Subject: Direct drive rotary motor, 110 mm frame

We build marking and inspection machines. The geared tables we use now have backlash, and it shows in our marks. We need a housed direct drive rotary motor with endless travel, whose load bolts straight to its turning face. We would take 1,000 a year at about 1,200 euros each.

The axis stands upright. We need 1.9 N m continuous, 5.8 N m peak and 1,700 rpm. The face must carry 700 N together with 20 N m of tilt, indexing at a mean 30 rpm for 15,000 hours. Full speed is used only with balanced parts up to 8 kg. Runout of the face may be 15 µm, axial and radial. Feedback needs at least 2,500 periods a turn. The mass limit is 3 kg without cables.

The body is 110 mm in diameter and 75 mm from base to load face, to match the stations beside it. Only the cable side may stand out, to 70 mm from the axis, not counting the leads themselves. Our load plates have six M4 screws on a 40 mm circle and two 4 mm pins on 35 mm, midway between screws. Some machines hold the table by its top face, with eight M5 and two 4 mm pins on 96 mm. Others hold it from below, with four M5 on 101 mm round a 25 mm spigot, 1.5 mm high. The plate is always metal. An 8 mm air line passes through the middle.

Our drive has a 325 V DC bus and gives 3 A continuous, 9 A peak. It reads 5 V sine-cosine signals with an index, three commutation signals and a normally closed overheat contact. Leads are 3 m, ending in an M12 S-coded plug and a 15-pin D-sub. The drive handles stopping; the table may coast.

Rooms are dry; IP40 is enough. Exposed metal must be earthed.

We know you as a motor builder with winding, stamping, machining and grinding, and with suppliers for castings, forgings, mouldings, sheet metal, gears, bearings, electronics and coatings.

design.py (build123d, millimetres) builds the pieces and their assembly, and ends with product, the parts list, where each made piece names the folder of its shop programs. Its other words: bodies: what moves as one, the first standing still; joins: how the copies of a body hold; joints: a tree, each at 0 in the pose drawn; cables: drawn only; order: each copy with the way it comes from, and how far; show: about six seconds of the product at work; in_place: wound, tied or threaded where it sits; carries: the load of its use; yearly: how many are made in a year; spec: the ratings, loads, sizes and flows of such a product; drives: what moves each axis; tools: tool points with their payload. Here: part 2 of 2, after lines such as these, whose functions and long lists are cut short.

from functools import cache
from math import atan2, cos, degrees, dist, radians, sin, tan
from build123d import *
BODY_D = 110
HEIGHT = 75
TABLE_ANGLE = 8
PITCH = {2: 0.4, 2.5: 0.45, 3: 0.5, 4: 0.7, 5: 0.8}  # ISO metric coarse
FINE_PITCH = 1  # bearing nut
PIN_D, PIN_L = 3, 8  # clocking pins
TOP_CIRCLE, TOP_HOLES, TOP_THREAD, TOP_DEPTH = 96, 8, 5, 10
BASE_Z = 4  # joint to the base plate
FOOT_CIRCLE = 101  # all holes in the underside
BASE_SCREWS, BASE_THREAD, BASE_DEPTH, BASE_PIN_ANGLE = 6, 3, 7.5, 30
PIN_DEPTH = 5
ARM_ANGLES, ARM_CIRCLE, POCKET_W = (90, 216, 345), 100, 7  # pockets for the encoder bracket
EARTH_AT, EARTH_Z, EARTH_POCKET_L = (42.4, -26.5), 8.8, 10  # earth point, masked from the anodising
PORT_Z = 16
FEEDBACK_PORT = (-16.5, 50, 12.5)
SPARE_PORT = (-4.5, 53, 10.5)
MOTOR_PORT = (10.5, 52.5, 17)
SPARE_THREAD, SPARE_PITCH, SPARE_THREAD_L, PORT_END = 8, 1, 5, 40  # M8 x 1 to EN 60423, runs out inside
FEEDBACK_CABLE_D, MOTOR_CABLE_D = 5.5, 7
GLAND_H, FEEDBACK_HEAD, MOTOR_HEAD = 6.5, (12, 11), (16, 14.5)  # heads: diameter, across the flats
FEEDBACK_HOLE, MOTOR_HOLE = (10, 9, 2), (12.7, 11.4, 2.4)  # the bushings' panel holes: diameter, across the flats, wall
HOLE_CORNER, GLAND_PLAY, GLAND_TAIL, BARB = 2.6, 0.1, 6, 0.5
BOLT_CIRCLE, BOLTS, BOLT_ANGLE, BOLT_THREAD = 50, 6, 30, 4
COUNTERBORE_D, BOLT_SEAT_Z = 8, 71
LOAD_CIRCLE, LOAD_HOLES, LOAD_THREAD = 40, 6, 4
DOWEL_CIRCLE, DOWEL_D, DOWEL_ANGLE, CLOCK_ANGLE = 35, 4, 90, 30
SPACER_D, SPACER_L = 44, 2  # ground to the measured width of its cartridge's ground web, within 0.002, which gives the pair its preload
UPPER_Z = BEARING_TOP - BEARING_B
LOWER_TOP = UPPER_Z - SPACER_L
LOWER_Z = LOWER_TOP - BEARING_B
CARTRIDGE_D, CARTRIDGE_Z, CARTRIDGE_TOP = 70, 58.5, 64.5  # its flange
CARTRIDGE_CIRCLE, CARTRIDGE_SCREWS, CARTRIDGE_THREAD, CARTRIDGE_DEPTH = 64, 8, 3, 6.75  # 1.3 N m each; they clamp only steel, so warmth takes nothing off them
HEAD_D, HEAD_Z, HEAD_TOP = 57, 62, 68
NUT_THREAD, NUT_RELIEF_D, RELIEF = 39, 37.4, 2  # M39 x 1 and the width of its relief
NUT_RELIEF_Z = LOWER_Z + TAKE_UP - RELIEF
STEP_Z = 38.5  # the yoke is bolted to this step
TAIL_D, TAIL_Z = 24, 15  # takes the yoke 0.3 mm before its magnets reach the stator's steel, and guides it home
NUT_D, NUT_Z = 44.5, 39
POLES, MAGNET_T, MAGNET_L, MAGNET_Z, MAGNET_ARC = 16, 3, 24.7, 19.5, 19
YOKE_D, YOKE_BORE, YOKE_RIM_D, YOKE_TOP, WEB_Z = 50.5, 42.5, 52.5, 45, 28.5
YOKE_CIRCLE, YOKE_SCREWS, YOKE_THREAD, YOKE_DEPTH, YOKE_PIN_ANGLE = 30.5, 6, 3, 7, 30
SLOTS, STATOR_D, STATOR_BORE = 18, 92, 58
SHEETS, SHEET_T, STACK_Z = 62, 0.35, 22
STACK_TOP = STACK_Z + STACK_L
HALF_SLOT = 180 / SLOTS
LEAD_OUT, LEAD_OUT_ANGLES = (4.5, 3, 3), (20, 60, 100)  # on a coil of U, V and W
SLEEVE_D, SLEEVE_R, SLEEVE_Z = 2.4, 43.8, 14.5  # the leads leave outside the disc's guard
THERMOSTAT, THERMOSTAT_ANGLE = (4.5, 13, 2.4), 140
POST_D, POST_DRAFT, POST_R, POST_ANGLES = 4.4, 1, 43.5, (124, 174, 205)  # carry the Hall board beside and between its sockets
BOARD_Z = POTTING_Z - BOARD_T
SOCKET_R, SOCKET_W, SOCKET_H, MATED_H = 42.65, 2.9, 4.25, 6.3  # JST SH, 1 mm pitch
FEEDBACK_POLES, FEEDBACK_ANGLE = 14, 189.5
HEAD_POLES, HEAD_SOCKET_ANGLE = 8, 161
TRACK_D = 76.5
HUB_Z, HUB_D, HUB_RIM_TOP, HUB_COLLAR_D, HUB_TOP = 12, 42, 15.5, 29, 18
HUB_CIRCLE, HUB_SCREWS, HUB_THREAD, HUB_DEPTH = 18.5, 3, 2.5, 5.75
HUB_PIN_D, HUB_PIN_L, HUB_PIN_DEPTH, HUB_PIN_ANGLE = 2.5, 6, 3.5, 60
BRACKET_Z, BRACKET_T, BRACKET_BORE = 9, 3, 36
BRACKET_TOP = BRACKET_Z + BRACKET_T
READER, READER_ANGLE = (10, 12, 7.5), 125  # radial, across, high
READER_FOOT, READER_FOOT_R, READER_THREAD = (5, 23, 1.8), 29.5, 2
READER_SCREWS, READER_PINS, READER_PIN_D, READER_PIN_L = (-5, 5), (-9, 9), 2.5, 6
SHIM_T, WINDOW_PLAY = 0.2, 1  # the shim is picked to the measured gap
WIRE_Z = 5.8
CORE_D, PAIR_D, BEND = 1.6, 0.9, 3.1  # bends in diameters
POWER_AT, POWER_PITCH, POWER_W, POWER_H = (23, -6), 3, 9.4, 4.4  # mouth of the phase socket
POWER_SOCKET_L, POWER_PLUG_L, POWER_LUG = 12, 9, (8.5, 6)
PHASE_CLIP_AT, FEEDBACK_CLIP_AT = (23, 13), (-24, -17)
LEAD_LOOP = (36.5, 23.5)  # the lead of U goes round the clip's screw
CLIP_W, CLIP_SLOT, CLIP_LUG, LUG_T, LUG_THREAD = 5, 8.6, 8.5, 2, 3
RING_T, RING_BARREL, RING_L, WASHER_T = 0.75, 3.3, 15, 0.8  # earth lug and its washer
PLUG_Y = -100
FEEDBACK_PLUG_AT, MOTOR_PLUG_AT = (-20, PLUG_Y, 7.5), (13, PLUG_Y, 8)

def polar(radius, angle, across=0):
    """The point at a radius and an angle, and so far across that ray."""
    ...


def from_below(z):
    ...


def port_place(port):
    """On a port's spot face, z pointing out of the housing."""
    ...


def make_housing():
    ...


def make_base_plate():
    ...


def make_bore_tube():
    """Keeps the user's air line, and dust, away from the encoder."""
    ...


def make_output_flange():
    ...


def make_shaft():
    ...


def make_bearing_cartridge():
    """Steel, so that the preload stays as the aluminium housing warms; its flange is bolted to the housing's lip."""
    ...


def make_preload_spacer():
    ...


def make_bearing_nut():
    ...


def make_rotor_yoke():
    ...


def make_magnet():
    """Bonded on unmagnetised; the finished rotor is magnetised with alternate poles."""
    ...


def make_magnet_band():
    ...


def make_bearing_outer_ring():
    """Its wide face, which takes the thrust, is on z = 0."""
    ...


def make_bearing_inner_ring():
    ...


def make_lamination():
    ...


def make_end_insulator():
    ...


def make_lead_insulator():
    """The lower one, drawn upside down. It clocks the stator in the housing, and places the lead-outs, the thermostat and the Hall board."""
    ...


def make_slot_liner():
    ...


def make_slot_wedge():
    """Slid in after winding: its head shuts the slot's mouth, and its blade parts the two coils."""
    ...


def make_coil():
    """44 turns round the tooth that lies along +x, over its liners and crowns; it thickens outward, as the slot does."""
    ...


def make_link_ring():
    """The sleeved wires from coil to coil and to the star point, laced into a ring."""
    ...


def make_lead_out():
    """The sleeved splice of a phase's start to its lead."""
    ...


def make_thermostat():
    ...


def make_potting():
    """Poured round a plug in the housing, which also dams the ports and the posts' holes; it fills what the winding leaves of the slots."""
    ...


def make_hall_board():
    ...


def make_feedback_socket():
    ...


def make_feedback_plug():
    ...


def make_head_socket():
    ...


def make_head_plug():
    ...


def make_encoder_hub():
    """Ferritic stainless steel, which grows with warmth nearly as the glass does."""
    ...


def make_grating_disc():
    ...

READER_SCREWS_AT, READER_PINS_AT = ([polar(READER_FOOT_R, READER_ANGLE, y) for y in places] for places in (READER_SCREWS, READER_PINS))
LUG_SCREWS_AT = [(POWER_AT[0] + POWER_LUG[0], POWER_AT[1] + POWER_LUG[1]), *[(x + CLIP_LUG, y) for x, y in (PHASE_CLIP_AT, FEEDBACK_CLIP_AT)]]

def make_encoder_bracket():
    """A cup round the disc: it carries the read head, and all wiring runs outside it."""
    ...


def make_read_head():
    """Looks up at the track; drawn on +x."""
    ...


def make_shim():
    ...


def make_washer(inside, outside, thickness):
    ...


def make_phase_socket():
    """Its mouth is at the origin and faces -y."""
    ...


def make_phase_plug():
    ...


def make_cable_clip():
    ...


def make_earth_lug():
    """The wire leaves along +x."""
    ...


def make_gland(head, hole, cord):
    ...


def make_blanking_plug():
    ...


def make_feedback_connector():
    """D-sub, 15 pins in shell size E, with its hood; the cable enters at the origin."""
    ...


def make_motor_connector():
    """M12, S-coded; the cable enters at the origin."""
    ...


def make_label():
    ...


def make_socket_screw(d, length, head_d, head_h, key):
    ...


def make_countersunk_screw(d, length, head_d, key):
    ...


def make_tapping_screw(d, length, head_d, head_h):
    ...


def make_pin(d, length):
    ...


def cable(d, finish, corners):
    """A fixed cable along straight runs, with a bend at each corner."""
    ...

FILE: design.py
def jacket_end(port):
    return GLAND_TAIL - 1 - port[1]


def jacket(d, finish, port, plug):
    return cable(d, finish, [(port[0], jacket_end(port), PORT_Z), (port[0], -68, PORT_Z), (plug[0], PLUG_Y + 8, plug[2]), plug])


def down_from(port, across, up, ahead, low=WIRE_Z):
    """The first corners of a core: out of the jacket's end, and down outside the disc's guard."""
    x, y = port[0] + across, jacket_end(port)
    return [(x, y, PORT_Z + up), (x, y + ahead, PORT_Z + up), (x, y + ahead, low)]


def motor_core_start(k):
    return down_from(MOTOR_PORT, (k - 1.5) * CORE_D, 0.9 * (k in (1, 2)), 5.1)


def up_into(angle, across):
    """The last corners of a pair: outward under the bracket, and up into a plug."""
    return [(*polar(SOCKET_R, angle, across), z) for z in (WIRE_Z - 0.4, BOARD_Z - MATED_H)]


def phase_core(k, finish):
    x, start = POWER_AT[0] + (k - 1) * POWER_PITCH, motor_core_start(k)
    return cable(CORE_D, finish, [*start, (start[0][0], -27 - 1.5 * k, WIRE_Z), (x, -18.5 - 0.8 * k, WIRE_Z), (x, POWER_AT[1] - POWER_PLUG_L, WIRE_Z)])


def earth_core():
    x, z = EARTH_AT[0] - RING_L, EARTH_Z - RING_BARREL / 2
    return cable(CORE_D, "green plastic", [*motor_core_start(3), (x - 7, EARTH_AT[1], WIRE_Z), (x - 1.5, EARTH_AT[1], z), (x + 4, EARTH_AT[1], z)])


def phase_lead(k, finish):
    x, top = POWER_AT[0] + (k - 1) * POWER_PITCH, polar(SLEEVE_R, LEAD_OUT_ANGLES[::-1][k])
    way = [LEAD_LOOP, (x, LEAD_LOOP[1])] if top[0] > x else [(x, PHASE_CLIP_AT[1] + 5)]
    return cable(CORE_D, finish, [(*top, SLEEVE_Z), *[(*at, WIRE_Z) for at in (top, *way, (x, POWER_AT[1] + POWER_SOCKET_L))]])


def feedback_pair(k, finish):
    layer = PAIR_D * (k % 2)
    start = down_from(FEEDBACK_PORT, (k - 3) * 0.55, layer - PAIR_D / 2, 3 + layer, WIRE_Z + layer)
    x, across = FEEDBACK_CLIP_AT[0] + (k - 3) * 1.1, 2 * (3 - k)
    turn = polar(-x, FEEDBACK_ANGLE, across)[1]
    return cable(PAIR_D, finish, [*start, (start[0][0], -32, WIRE_Z + layer), (x, FEEDBACK_CLIP_AT[1] - 5, WIRE_Z + layer / 2), (x, turn, WIRE_Z), *up_into(FEEDBACK_ANGLE, across)])


def head_pair(k, finish):
    across, radius = k - 1.5, 22 + k
    return cable(PAIR_D, finish, [(*polar(TRACK_D / 2 - READER[0] / 2, READER_ANGLE, across), WIRE_Z), (*polar(radius, READER_ANGLE, across), WIRE_Z),
                                  (*polar(radius, HEAD_SOCKET_ANGLE, -2 * across), WIRE_Z), *up_into(HEAD_SOCKET_ANGLE, -2 * across)])


if __name__ == "__main__":
    table = Rot(0, 0, TABLE_ANGLE)
    lamination, magnet, clip = make_lamination(), make_magnet(), make_cable_clip()
    pin, head_pin, board_screw = make_pin(PIN_D, PIN_L), make_pin(READER_PIN_D, READER_PIN_L), make_tapping_screw(2.2, 5, 4.2, 1.8)
    flange_screw, base_screw = make_socket_screw(4, 8, 7, 2.8, 2.5), make_countersunk_screw(3, 10, 6.72, 2)
    m3x16, m3x12, m3x8, m3x5 = (make_socket_screw(3, length, 5.5, 3, 2.5) for length in (16, 12, 8, 5))
    hub_screw, m2x5 = make_socket_screw(2.5, 8, 4.5, 2.5, 2), make_socket_screw(2, 5, 3.8, 2, 1.5)
    feedback_place, head_place = (Rot(0, 0, a) * Pos(SOCKET_R, 0, BOARD_Z) for a in (FEEDBACK_ANGLE, HEAD_SOCKET_ANGLE))
    outer_ring, inner_ring, bearing_places = make_bearing_outer_ring(), make_bearing_inner_ring(), (Pos(0, 0, UPPER_Z), from_below(LOWER_TOP))
    assembly = Compound(children=[
        Location() * make_housing(),  # Housing-1
        Location() * make_label(),  # Label-1
        Location() * make_base_plate(),  # Base plate-1
        Location() * make_bore_tube(),  # Bore tube-1
        Pos(*polar(FOOT_CIRCLE / 2, BASE_PIN_ANGLE), BASE_Z + PIN_DEPTH - PIN_L) * pin,  # Pin-1
        *[place * from_below(0.09) * base_screw for place in PolarLocations(FOOT_CIRCLE / 2, BASE_SCREWS)],  # Base screw
        *[Pos(0, 0, STACK_Z + k * SHEET_T) * lamination for k in range(SHEETS)],  # Lamination
        *[place * make_slot_liner() for place in PolarLocations(0, SLOTS, HALF_SLOT)],  # Slot liner
        *[place * make_slot_wedge() for place in PolarLocations(0, SLOTS, HALF_SLOT)],  # Slot wedge
        Pos(0, 0, STACK_TOP) * make_end_insulator(),  # End insulator-1
        from_below(STACK_Z) * make_lead_insulator(),  # Lead insulator-1
        *[place * make_coil() for place in PolarLocations(0, SLOTS)],  # Coil
        Location() * make_link_ring(),  # Link ring-1
        *[Rot(0, 0, a) * make_lead_out() for a in LEAD_OUT_ANGLES],  # Phase terminal
        Rot(0, 0, THERMOSTAT_ANGLE) * make_thermostat(),  # Thermostat-1
        Location() * make_potting(),  # Potting-1
        Pos(0, 0, BOARD_Z) * make_hall_board(),  # Hall board-1
        *[Pos(*polar(POST_R, a)) * from_below(BOARD_Z) * board_screw for a in POST_ANGLES],  # Board screw
        feedback_place * make_feedback_socket(),  # Feedback socket-1
        feedback_place * make_feedback_plug(),  # Feedback plug-1
        head_place * make_head_socket(),  # Head socket-1
        head_place * make_head_plug(),  # Head plug-1
        Location() * make_bearing_cartridge(),  # Bearing cartridge-1
        *[place * outer_ring for place in bearing_places],  # Bearing outer ring
        *[place * inner_ring for place in bearing_places],  # Bearing inner ring
        Location() * make_preload_spacer(),  # Preload spacer-1
        *[place * Pos(0, 0, CARTRIDGE_TOP) * m3x12 for place in PolarLocations(CARTRIDGE_CIRCLE / 2, CARTRIDGE_SCREWS)],  # Cartridge screw
        table * make_shaft(),  # Shaft-1
        table * make_bearing_nut(),  # Bearing nut-1
        table * make_rotor_yoke(),  # Rotor yoke-1
        table * Pos(*polar(YOKE_CIRCLE / 2, YOKE_PIN_ANGLE), STEP_Z + PIN_DEPTH - PIN_L) * pin,  # Pin-2
        *[table * place * from_below(WEB_Z) * m3x16 for place in PolarLocations(YOKE_CIRCLE / 2, YOKE_SCREWS)],  # Yoke screw
        *[table * place * magnet for place in PolarLocations(0, POLES)],  # Magnet
        table * make_magnet_band(),  # Magnet band-1
        table * make_output_flange(),  # Output flange-1
        table * Pos(*polar(DOWEL_CIRCLE / 2, CLOCK_ANGLE), HEAD_TOP - PIN_DEPTH) * pin,  # Pin-3
        *[table * place * Pos(0, 0, BOLT_SEAT_Z) * flange_screw for place in PolarLocations(BOLT_CIRCLE / 2, BOLTS, BOLT_ANGLE)],  # Flange screw
        table * make_encoder_hub(),  # Encoder hub-1
        table * Pos(*polar(HUB_CIRCLE / 2, HUB_PIN_ANGLE), TAIL_Z + HUB_PIN_DEPTH - HUB_PIN_L) * make_pin(HUB_PIN_D, HUB_PIN_L),  # Hub pin-1
        *[table * place * from_below(HUB_Z) * hub_screw for place in PolarLocations(HUB_CIRCLE / 2, HUB_SCREWS)],  # Hub screw
        table * make_grating_disc(),  # Grating disc-1
        Location() * make_encoder_bracket(),  # Encoder bracket-1
        *[Pos(*polar(ARM_CIRCLE / 2, a)) * from_below(BRACKET_Z) * m3x8 for a in ARM_ANGLES],  # Bracket screw
        Rot(0, 0, READER_ANGLE) * make_read_head(),  # Read head-1
        Rot(0, 0, READER_ANGLE) * make_shim(),  # Shim-1
        *[Pos(*at) * from_below(BRACKET_TOP) * head_pin for at in READER_PINS_AT],  # Head pin
        *[Pos(*at) * from_below(BRACKET_Z - SHIM_T - READER_FOOT[2]) * m2x5 for at in READER_SCREWS_AT],  # Head screw
        Pos(*POWER_AT, WIRE_Z) * make_phase_socket(),  # Phase socket-1
        Pos(*POWER_AT, WIRE_Z) * make_phase_plug(),  # Phase plug-1
        *[Pos(*at, WIRE_Z) * clip for at in (PHASE_CLIP_AT, FEEDBACK_CLIP_AT)],  # Cable clip
        *[Pos(*at) * from_below(BRACKET_Z - LUG_T) * m3x5 for at in LUG_SCREWS_AT],  # Clip screw
        Pos(*EARTH_AT, EARTH_Z) * Rot(0, 180, 0) * make_earth_lug(),  # Earth lug-1
        Pos(*EARTH_AT) * from_below(EARTH_Z - RING_T) * make_washer(3.1, 6.2, WASHER_T),  # Earth washer-1
        Pos(*EARTH_AT) * from_below(EARTH_Z - RING_T - WASHER_T) * m3x8,  # Earth screw-1
        port_place(FEEDBACK_PORT) * make_gland(FEEDBACK_HEAD, FEEDBACK_HOLE, FEEDBACK_CABLE_D),  # Feedback gland-1
        port_place(MOTOR_PORT) * make_gland(MOTOR_HEAD, MOTOR_HOLE, MOTOR_CABLE_D),  # Motor gland-1
        port_place(SPARE_PORT) * make_blanking_plug(),  # Blanking plug-1
        Pos(*FEEDBACK_PLUG_AT) * make_feedback_connector(),  # Feedback connector-1
        Pos(*MOTOR_PLUG_AT) * make_motor_connector(),  # Motor connector-1
    ])


def copies(name, count):
    return [f"{name}-{k + 1}" for k in range(count)]


def thread(male, d, pitch, low, high):
    return {"male": male, "d": d, "pitch": pitch, "from": [0, 0, high], "to": [0, 0, low]}


def below(*names, travel=30):
    return {"put": list(names), "from": [0, 0, -1], "travel": travel}


def above(*names, travel=30):
    return {"put": list(names), "from": [0, 0, 1], "travel": travel}


BEARING = "angular contact ball bearing 71808, 40 x 52 x 7, 25 degrees, P4, matched for light preload, greased"
LAMINATIONS, LINERS, COILS, MAGNETS = copies("Lamination", SHEETS), copies("Slot liner", SLOTS), copies("Coil", SLOTS), copies("Magnet", POLES)
WEDGES, INSULATORS = copies("Slot wedge", SLOTS), ["End insulator-1", "Lead insulator-1"]
PHASE_COLOURS = ("black plastic", "brown plastic", "grey plastic")
PAIR_COLOURS = ("white plastic", "yellow plastic", "orange plastic", "red plastic", "blue plastic", "green plastic", "brown plastic")

product = {
    "name": "Direct drive rotary table, 110 mm frame",
    "yearly": 1000,
    "pieces": {
        "Housing": {"folder": "housing", "material": "aluminium 6061-T6", "finish": "black anodised"},
        "Base plate": {"folder": "base_plate", "material": "aluminium 6061-T6", "finish": "black anodised"},
        "Bore tube": {"folder": "bore_tube", "material": "PET", "finish": "black plastic"},
        "Output flange": {"folder": "output_flange", "material": "stainless steel 303", "finish": "stainless steel"},
        "Shaft": {"folder": "shaft", "material": "steel C45", "finish": "blackened steel", "threads": [thread(True, NUT_THREAD, FINE_PITCH, STEP_Z, NUT_RELIEF_Z)]},
        "Bearing cartridge": {"folder": "bearing_cartridge", "material": "steel C45", "finish": "blackened steel"},
        "Preload spacer": {"folder": "preload_spacer", "material": "steel C45", "finish": "ground steel"},
        "Bearing nut": {"folder": "bearing_nut", "material": "steel C45", "finish": "blackened steel", "threads": [thread(False, NUT_THREAD, FINE_PITCH, NUT_Z, LOWER_Z)]},
        "Rotor yoke": {"folder": "rotor_yoke", "material": "mild steel S235", "finish": "phosphated steel"},
        "Lamination": {"folder": "lamination", "material": "electrical steel M270-35A", "finish": "steel"},
        "Slot liner": {"folder": "slot_liner", "material": "PET", "finish": "#efe9d2 plastic"},
        "Slot wedge": {"folder": "slot_wedge", "material": "PBT-GF30 V0", "finish": "white plastic"},
        "End insulator": {"folder": "end_insulator", "material": "PBT-GF30 V0", "finish": "white plastic"},
        "Lead insulator": {"folder": "lead_insulator", "material": "PBT-GF30 V0", "finish": "white plastic"},
        "Encoder hub": {"folder": "encoder_hub", "material": "stainless steel 430", "finish": "stainless steel"},
        "Encoder bracket": {"folder": "encoder_bracket", "material": "aluminium 6061-T6", "finish": "aluminium"},
        "Hall board": {"folder": "hall_board", "material": "FR4", "finish": "green"},
        "Label": {"folder": "label", "material": "PET", "finish": "#dcdeda plastic"},
        # Coils, link ring, potting and magnet band are wound, laced and poured in the works, from bought wire, resin and tape
        "Coil": {"bought": "motor winding: 44 turns of enamelled copper wire 0.56 mm, grade 2, class F", "material": "copper", "finish": "copper", "grams": 6.6},
        "Link ring": {"bought": "winding links: enamelled copper wire 0.56 mm in glass sleeving", "material": "copper", "finish": "copper", "grams": 3},
        "Phase terminal": {"bought": "solder splice 0.75 mm2 in heat-shrink sleeve, 600 V 10 A", "material": "copper", "finish": "black plastic", "grams": 0.2},
        "Potting": {"bought": "heat-conducting epoxy potting resin, 1.2 W/mK, 155 C", "material": "epoxy resin", "finish": "#d9958f plastic", "grams": 78},
        "Thermostat": {"bought": "miniature bimetal thermostat, 100 C, opens when hot, 250 V 2 A, sleeved", "material": "pbt", "finish": "white plastic", "grams": 0.5},
        "Magnet": {"bought": "arc magnet for a motor rotor, NdFeB N48SH, R28.3 x R25.3 x 24.7, 19 degrees", "material": "neodymium", "finish": "nickel", "grams": 4.9},
        "Magnet band": {"bought": "resin-impregnated glass banding tape 0.2 x 22", "material": "glass fibre", "finish": "clear", "grams": 1.4},
        "Bearing outer ring": {"bought": BEARING, "material": "bearing steel", "finish": "ground steel", "grams": 15.1},
        "Bearing inner ring": {"bought": BEARING, "material": "bearing steel", "finish": "ground steel", "grams": 16.8},
        "Grating disc": {"bought": "optical encoder disc 80 x 32 x 1, chrome on glass, 3005 lines and index", "material": "glass", "finish": "clear", "grams": 10.6},
        "Read head": {"bought": "optical encoder read head, reflective, 80 um, sine and cosine 1 Vpp with index, 5 V 60 mA", "material": "aluminium", "finish": "dark grey plastic", "grams": 3},
        "Shim": {"bought": "mounting shim 23 x 5 x 0.2, from the set in steps of 0.05 that comes with the read head", "material": "stainless steel", "finish": "stainless steel", "grams": 0.16},
        "Feedback socket": {"bought": "JST SH board socket BM14B-SRSS-TB, 14 poles, keyed, 50 V 1 A", "material": "pa6", "finish": "white plastic", "grams": 0.3},
        "Feedback plug": {"bought": "JST SH plug SHR-14V-S-B, 14 poles, keyed, 50 V 1 A", "material": "pbt", "finish": "white plastic", "grams": 0.2},
        "Head socket": {"bought": "JST SH board socket BM08B-SRSS-TB, 8 poles, keyed, 50 V 1 A", "material": "pa6", "finish": "white plastic", "grams": 0.2},
        "Head plug": {"bought": "JST SH plug SHR-08V-S-B, 8 poles, keyed, 50 V 1 A", "material": "pbt", "finish": "white plastic", "grams": 0.1},
        "Phase socket": {"bought": "wire-to-wire socket with fixing lug, 3 poles at 3 mm, keyed, 600 V 10 A", "material": "pa6", "finish": "black plastic", "grams": 1},
        "Phase plug": {"bought": "wire-to-wire plug with latch, 3 poles at 3 mm, keyed, 600 V 10 A", "material": "pa6", "finish": "black plastic", "grams": 0.9},
        "Cable clip": {"bought": "flat cable clip 8.6 x 2, nylon, M3", "material": "pa6", "finish": "white plastic", "grams": 0.3},
        "Earth lug": {"bought": "crimp ring terminal M3, 0.5-1.5 mm2, for the earth wire", "material": "copper, tinned", "finish": "tin", "grams": 0.5},
        "Earth washer": {"bought": "spring lock washer M3, DIN 127 B, 3.1 x 6.2 x 0.8", "material": "spring steel", "finish": "zinc steel", "grams": 0.11},
        "Feedback gland": {"bought": "strain relief bushing, hole 10 x 9, round cord 5.5, nylon", "material": "pa6", "finish": "black plastic", "grams": 0.8},
        "Motor gland": {"bought": "strain relief bushing, hole 12.7 x 11.4, round cord 7, nylon", "material": "pa6", "finish": "black plastic", "grams": 1.5},
        "Blanking plug": {"bought": "blanking plug M8 x 1, nylon", "material": "pa6", "finish": "black plastic", "grams": 0.4,
                          "threads": [thread(True, SPARE_THREAD, SPARE_PITCH, -SPARE_THREAD_L, 0)]},
        "Feedback connector": {"bought": "D-sub cable plug, 15 pins, high density, with hood, 60 V 2 A", "material": "abs", "finish": "grey plastic", "grams": 22},
        "Motor connector": {"bought": "circular cable plug M12 S, 3 poles and earth, straight, 630 V, 12 A", "material": "pa6", "finish": "black plastic", "grams": 20},
        "Flange screw": {"bought": "low head socket cap screw DIN 7984 M4 x 8, A2", "material": "stainless steel", "finish": "stainless steel", "grams": 1.5,
                         "threads": [thread(True, BOLT_THREAD, PITCH[BOLT_THREAD], -8, 0)]},
        "Base screw": {"bought": "ISO10642 M3x10"},
        "Cartridge screw": {"bought": "ISO4762 M3x12"},
        "Yoke screw": {"bought": "ISO4762 M3x16"},
        "Bracket screw": {"bought": "ISO4762 M3x8"},
        "Earth screw": {"bought": "ISO4762 M3x8"},
        "Clip screw": {"bought": "ISO4762 M3x5"},
        "Hub screw": {"bought": "ISO4762 M2.5x8"},
        "Board screw": {"bought": "TAPPING 2.2x5"},
        "Head screw": {"bought": "ISO4762 M2x5"},
        "Pin": {"bought": "ISO2338 3x8"},
        "Hub pin": {"bought": "ISO2338 2.5x6"},
        "Head pin": {"bought": "ISO2338 2.5x6"},
    },
    "bodies": {
        "stator": ["Housing-1"],
        "rotor": ["Shaft-1", *copies("Bearing inner ring", 2), "Preload spacer-1", "Bearing nut-1", "Rotor yoke-1", "Pin-2", *copies("Yoke screw", YOKE_SCREWS), *MAGNETS, "Magnet band-1",
                  "Output flange-1", "Pin-3", *copies("Flange screw", BOLTS), "Encoder hub-1", "Hub pin-1", *copies("Hub screw", HUB_SCREWS), "Grating disc-1"],
    },
    "joins": [
        *[[a, b, "glue"] for a, b in zip(LAMINATIONS, LAMINATIONS[1:])],  # bonding varnish
        *[[sheet, "Housing-1", "press"] for sheet in LAMINATIONS],  # the housing is shrunk on at 120 C
        ["End insulator-1", LAMINATIONS[-1], "glue"],
        ["Lead insulator-1", LAMINATIONS[0], "glue"],
        *[[name, "Potting-1", "glue"] for name in ["Housing-1", *INSULATORS, *LINERS, *WEDGES, *COILS, "Link ring-1", *copies("Phase terminal", 3), "Thermostat-1"]],
        *[[name, "Link ring-1", "solder"] for name in COILS],
        *[[name, COILS[angle * SLOTS // 360], "solder"] for name, angle in zip(copies("Phase terminal", 3), LEAD_OUT_ANGLES)],
        *[[name, "Rotor yoke-1", "glue"] for name in MAGNETS],
        *[[name, "Magnet band-1", "glue"] for name in MAGNETS],
        ["Grating disc-1", "Encoder hub-1", "glue"],  # flexible UV adhesive on the hub's face, cured through the glass
        ["Bore tube-1", "Base plate-1", "glue"],
        ["Label-1", "Housing-1", "glue"],
        # Medium thread locker, on the bearing nut and on all machine screws but the earth screw; only the turning screws are listed
        *[[name, "Shaft-1", "glue"] for name in ["Bearing nut-1", *copies("Yoke screw", YOKE_SCREWS), *copies("Flange screw", BOLTS), *copies("Hub screw", HUB_SCREWS)]],
        ["Pin-1", "Housing-1", "press"],
        ["Pin-2", "Shaft-1", "press"],
        ["Pin-3", "Shaft-1", "press"],
        ["Hub pin-1", "Shaft-1", "press"],
        *[[name, "Encoder bracket-1", "press"] for name in copies("Head pin", 2)],
        ["Feedback gland-1", "Housing-1", "snap"],
        ["Motor gland-1", "Housing-1", "snap"],
        ["Thermostat-1", "Hall board-1", "solder"],
        ["Feedback socket-1", "Hall board-1", "solder"],
        ["Head socket-1", "Hall board-1", "solder"],
        ["Feedback plug-1", "Feedback socket-1", "press"],  # a friction lock, pulled by hand
        ["Head plug-1", "Head socket-1", "press"],  # a friction lock, pulled by hand
        ["Phase plug-1", "Phase socket-1", "snap"],
    ],
    "joints": [{"name": "table", "type": "hinge", "on": "stator", "moves": "rotor", "at": [0, 0, LOWER_TOP + SPACER_L / 2], "axis": [0, 0, 1]}],
    # The rated torque costs 36 W in the warm winding, and holds for a table that is bolted to a metal plate.
    "drives": [{"joint": "table", "by": ["Coil-1", "Magnet-1"], "rated": 1.9, "peak": 5.8, "speed": 10200, "brake": False}],
    "tools": [{"on": "Output flange-1", "at": [0, 0, HEIGHT], "payload_kg": 70}],
    # The servo drive stands in its own cabinet, has the mains fuse, and limits current, time and speed; the stop button there cuts both channels of its safe torque off.
    # Phases: the drive's 325 V DC bus, 3 A rated and 9 A peak: motor connector, motor cable 4 x 0.75 mm2, phase plug and socket, terminals, coils in star.
    # Earth: the motor cable's fourth core and screen, to the lug on the housing; the stator's core is shrunk into the housing's bare bore.
    # Sensors: the drive's 5 V, 0.1 A: feedback connector, feedback cable of 7 pairs, Hall board, and on through the head plug to the read head.
    # Sine, cosine and index go back to the drive's encoder input, the three Hall latches to its commutation input, the thermostat to its fault input.
    # There is no brake and no fan, and no cable moves.
    "cables": [
        jacket(MOTOR_CABLE_D, "#77797b plastic", MOTOR_PORT, MOTOR_PLUG_AT),
        jacket(FEEDBACK_CABLE_D, "#77797b plastic", FEEDBACK_PORT, FEEDBACK_PLUG_AT),
        *[phase_core(k, colour) for k, colour in enumerate(PHASE_COLOURS)],
        earth_core(),
        *[phase_lead(k, colour) for k, colour in enumerate(PHASE_COLOURS)],
        *[feedback_pair(k, colour) for k, colour in enumerate(PAIR_COLOURS)],
        *[head_pair(k, colour) for k, colour in enumerate(PAIR_COLOURS[:HEAD_POLES // 2])],
    ],
    "order": [
        {"put": ["Housing-1"]},
        {"group": "wound stator", "steps": [
            {"put": LAMINATIONS[:1]},
            *[above(sheet, travel=5) for sheet in LAMINATIONS[1:]],
            above("End insulator-1", travel=10),
            below("Lead insulator-1", travel=10),
            above(*LINERS),
            {"put": COILS, "in_place": "wound"},
            above(*WEDGES),
            below("Link ring-1"),
            below(*copies("Phase terminal", 3), "Thermostat-1"),
        ]},
        below("@wound stator", travel=50),
        {"put": ["Potting-1"], "in_place": "poured"},
        {"group": "spindle", "steps": [
            {"put": ["Shaft-1"]},
            below("Pin-2", "Hub pin-1", travel=35),
            above("Pin-3"),
            below("Bearing inner ring-1", "Bearing outer ring-1", travel=50),
            below("Preload spacer-1", travel=45),
            below("Bearing cartridge-1", travel=55),
            below("Bearing inner ring-2", "Bearing outer ring-2", travel=45),
            below("Bearing nut-1", travel=45),
        ]},
        above("@spindle", travel=60),
        above(*copies("Cartridge screw", CARTRIDGE_SCREWS)),
        above("Output flange-1"),
        above(*copies("Flange screw", BOLTS)),
        {"group": "magnet wheel", "steps": [{"put": ["Rotor yoke-1"]}, below(*MAGNETS), {"put": ["Magnet band-1"], "in_place": "wound"}]},
        below("@magnet wheel", travel=45),  # it rides up the shaft's tail, which keeps it off the stator
        below(*copies("Yoke screw", YOKE_SCREWS), travel=45),
        {"group": "board", "steps": [{"put": ["Hall board-1"]}, below("Feedback socket-1", "Head socket-1", travel=10)]},
        below("@board"),
        below(*copies("Board screw", len(POST_ANGLES))),
        # The finished leads go in now: plugs and earth lug pass through the open ports, and hang out of the housing's foot until they are plugged in
        {"put": ["Feedback gland-1", "Motor gland-1"], "from": [0, -1, 0], "travel": 15},
        {"put": ["Blanking plug-1"], "from": [0, -1, 0], "travel": 15},
        below("Encoder hub-1"),
        below(*copies("Hub screw", HUB_SCREWS)),
        below("Grating disc-1"),  # laid on the bolted hub, foot up, centred by its track under a camera while the spindle turns, then cured
        {"group": "bracket", "steps": [{"put": ["Encoder bracket-1"]}, below(*copies("Head pin", 2), travel=10)]},
        below("@bracket"),
        below(*copies("Bracket screw", len(ARM_ANGLES))),
        below("Shim-1"),
        below("Read head-1"),
        below(*copies("Head screw", 2)),
        below("Feedback plug-1", "Head plug-1"),
        below("Phase socket-1", *copies("Cable clip", 2)),
        below(*copies("Clip screw", len(LUG_SCREWS_AT))),
        {"put": ["Phase plug-1"], "path": [[0, -8, 0], [0, 0, -20]]},
        below("Earth lug-1"),
        below("Earth washer-1"),
        below("Earth screw-1"),
        below("Pin-1"),
        {"group": "base", "steps": [{"put": ["Base plate-1"]}, above("Bore tube-1", travel=10)]},
        below("@base"),
        below(*copies("Base screw", BASE_SCREWS)),
        {"put": ["Label-1"], "from": [0, -1, 0], "travel": 15},
        {"put": ["Feedback connector-1", "Motor connector-1"], "from": [0, -1, 0], "travel": 15},  # they come fitted to their cables, which go in with the glands
    ],
    "show": [
        {"move": {"table": 90}, "seconds": 0.9},
        {"move": {"table": 180}, "seconds": 0.9},
        {"move": {"table": 270}, "seconds": 0.9},
        {"move": {"table": 0}, "seconds": 1.3},
        {"move": {"table": 720}, "seconds": 2.2},
    ],
    "carries": [{"on": ["Output flange-1"], "newtons": 700}],
    # Loads turn at 60 rpm at most, and only balanced parts of up to 8 kg at full speed. Under 700 N and 20 N m together the bearings last 45 million turns,
    # which is 20,000 h of indexing at a mean 37 rpm; with 10 kg in balance they last longer than that at 1,700 rpm.
    "spec": {
        "size": [BODY_D, None, HEIGHT], "grams": 3000, "volts": 230, "ip": 40,
        "mates": [["Output flange-1", f"PCD {LOAD_CIRCLE}"], ["Housing-1", f"PCD {TOP_CIRCLE}"]],
        "loads": [{"on": "Output flange-1", "newtons": 700, "way": [0, 0, -1], "at": [28.5, 0, HEIGHT]},  # 700 N and 20 N m of tilt
                  {"joint": "table", "newton_metres": 5.8}],
    },
}
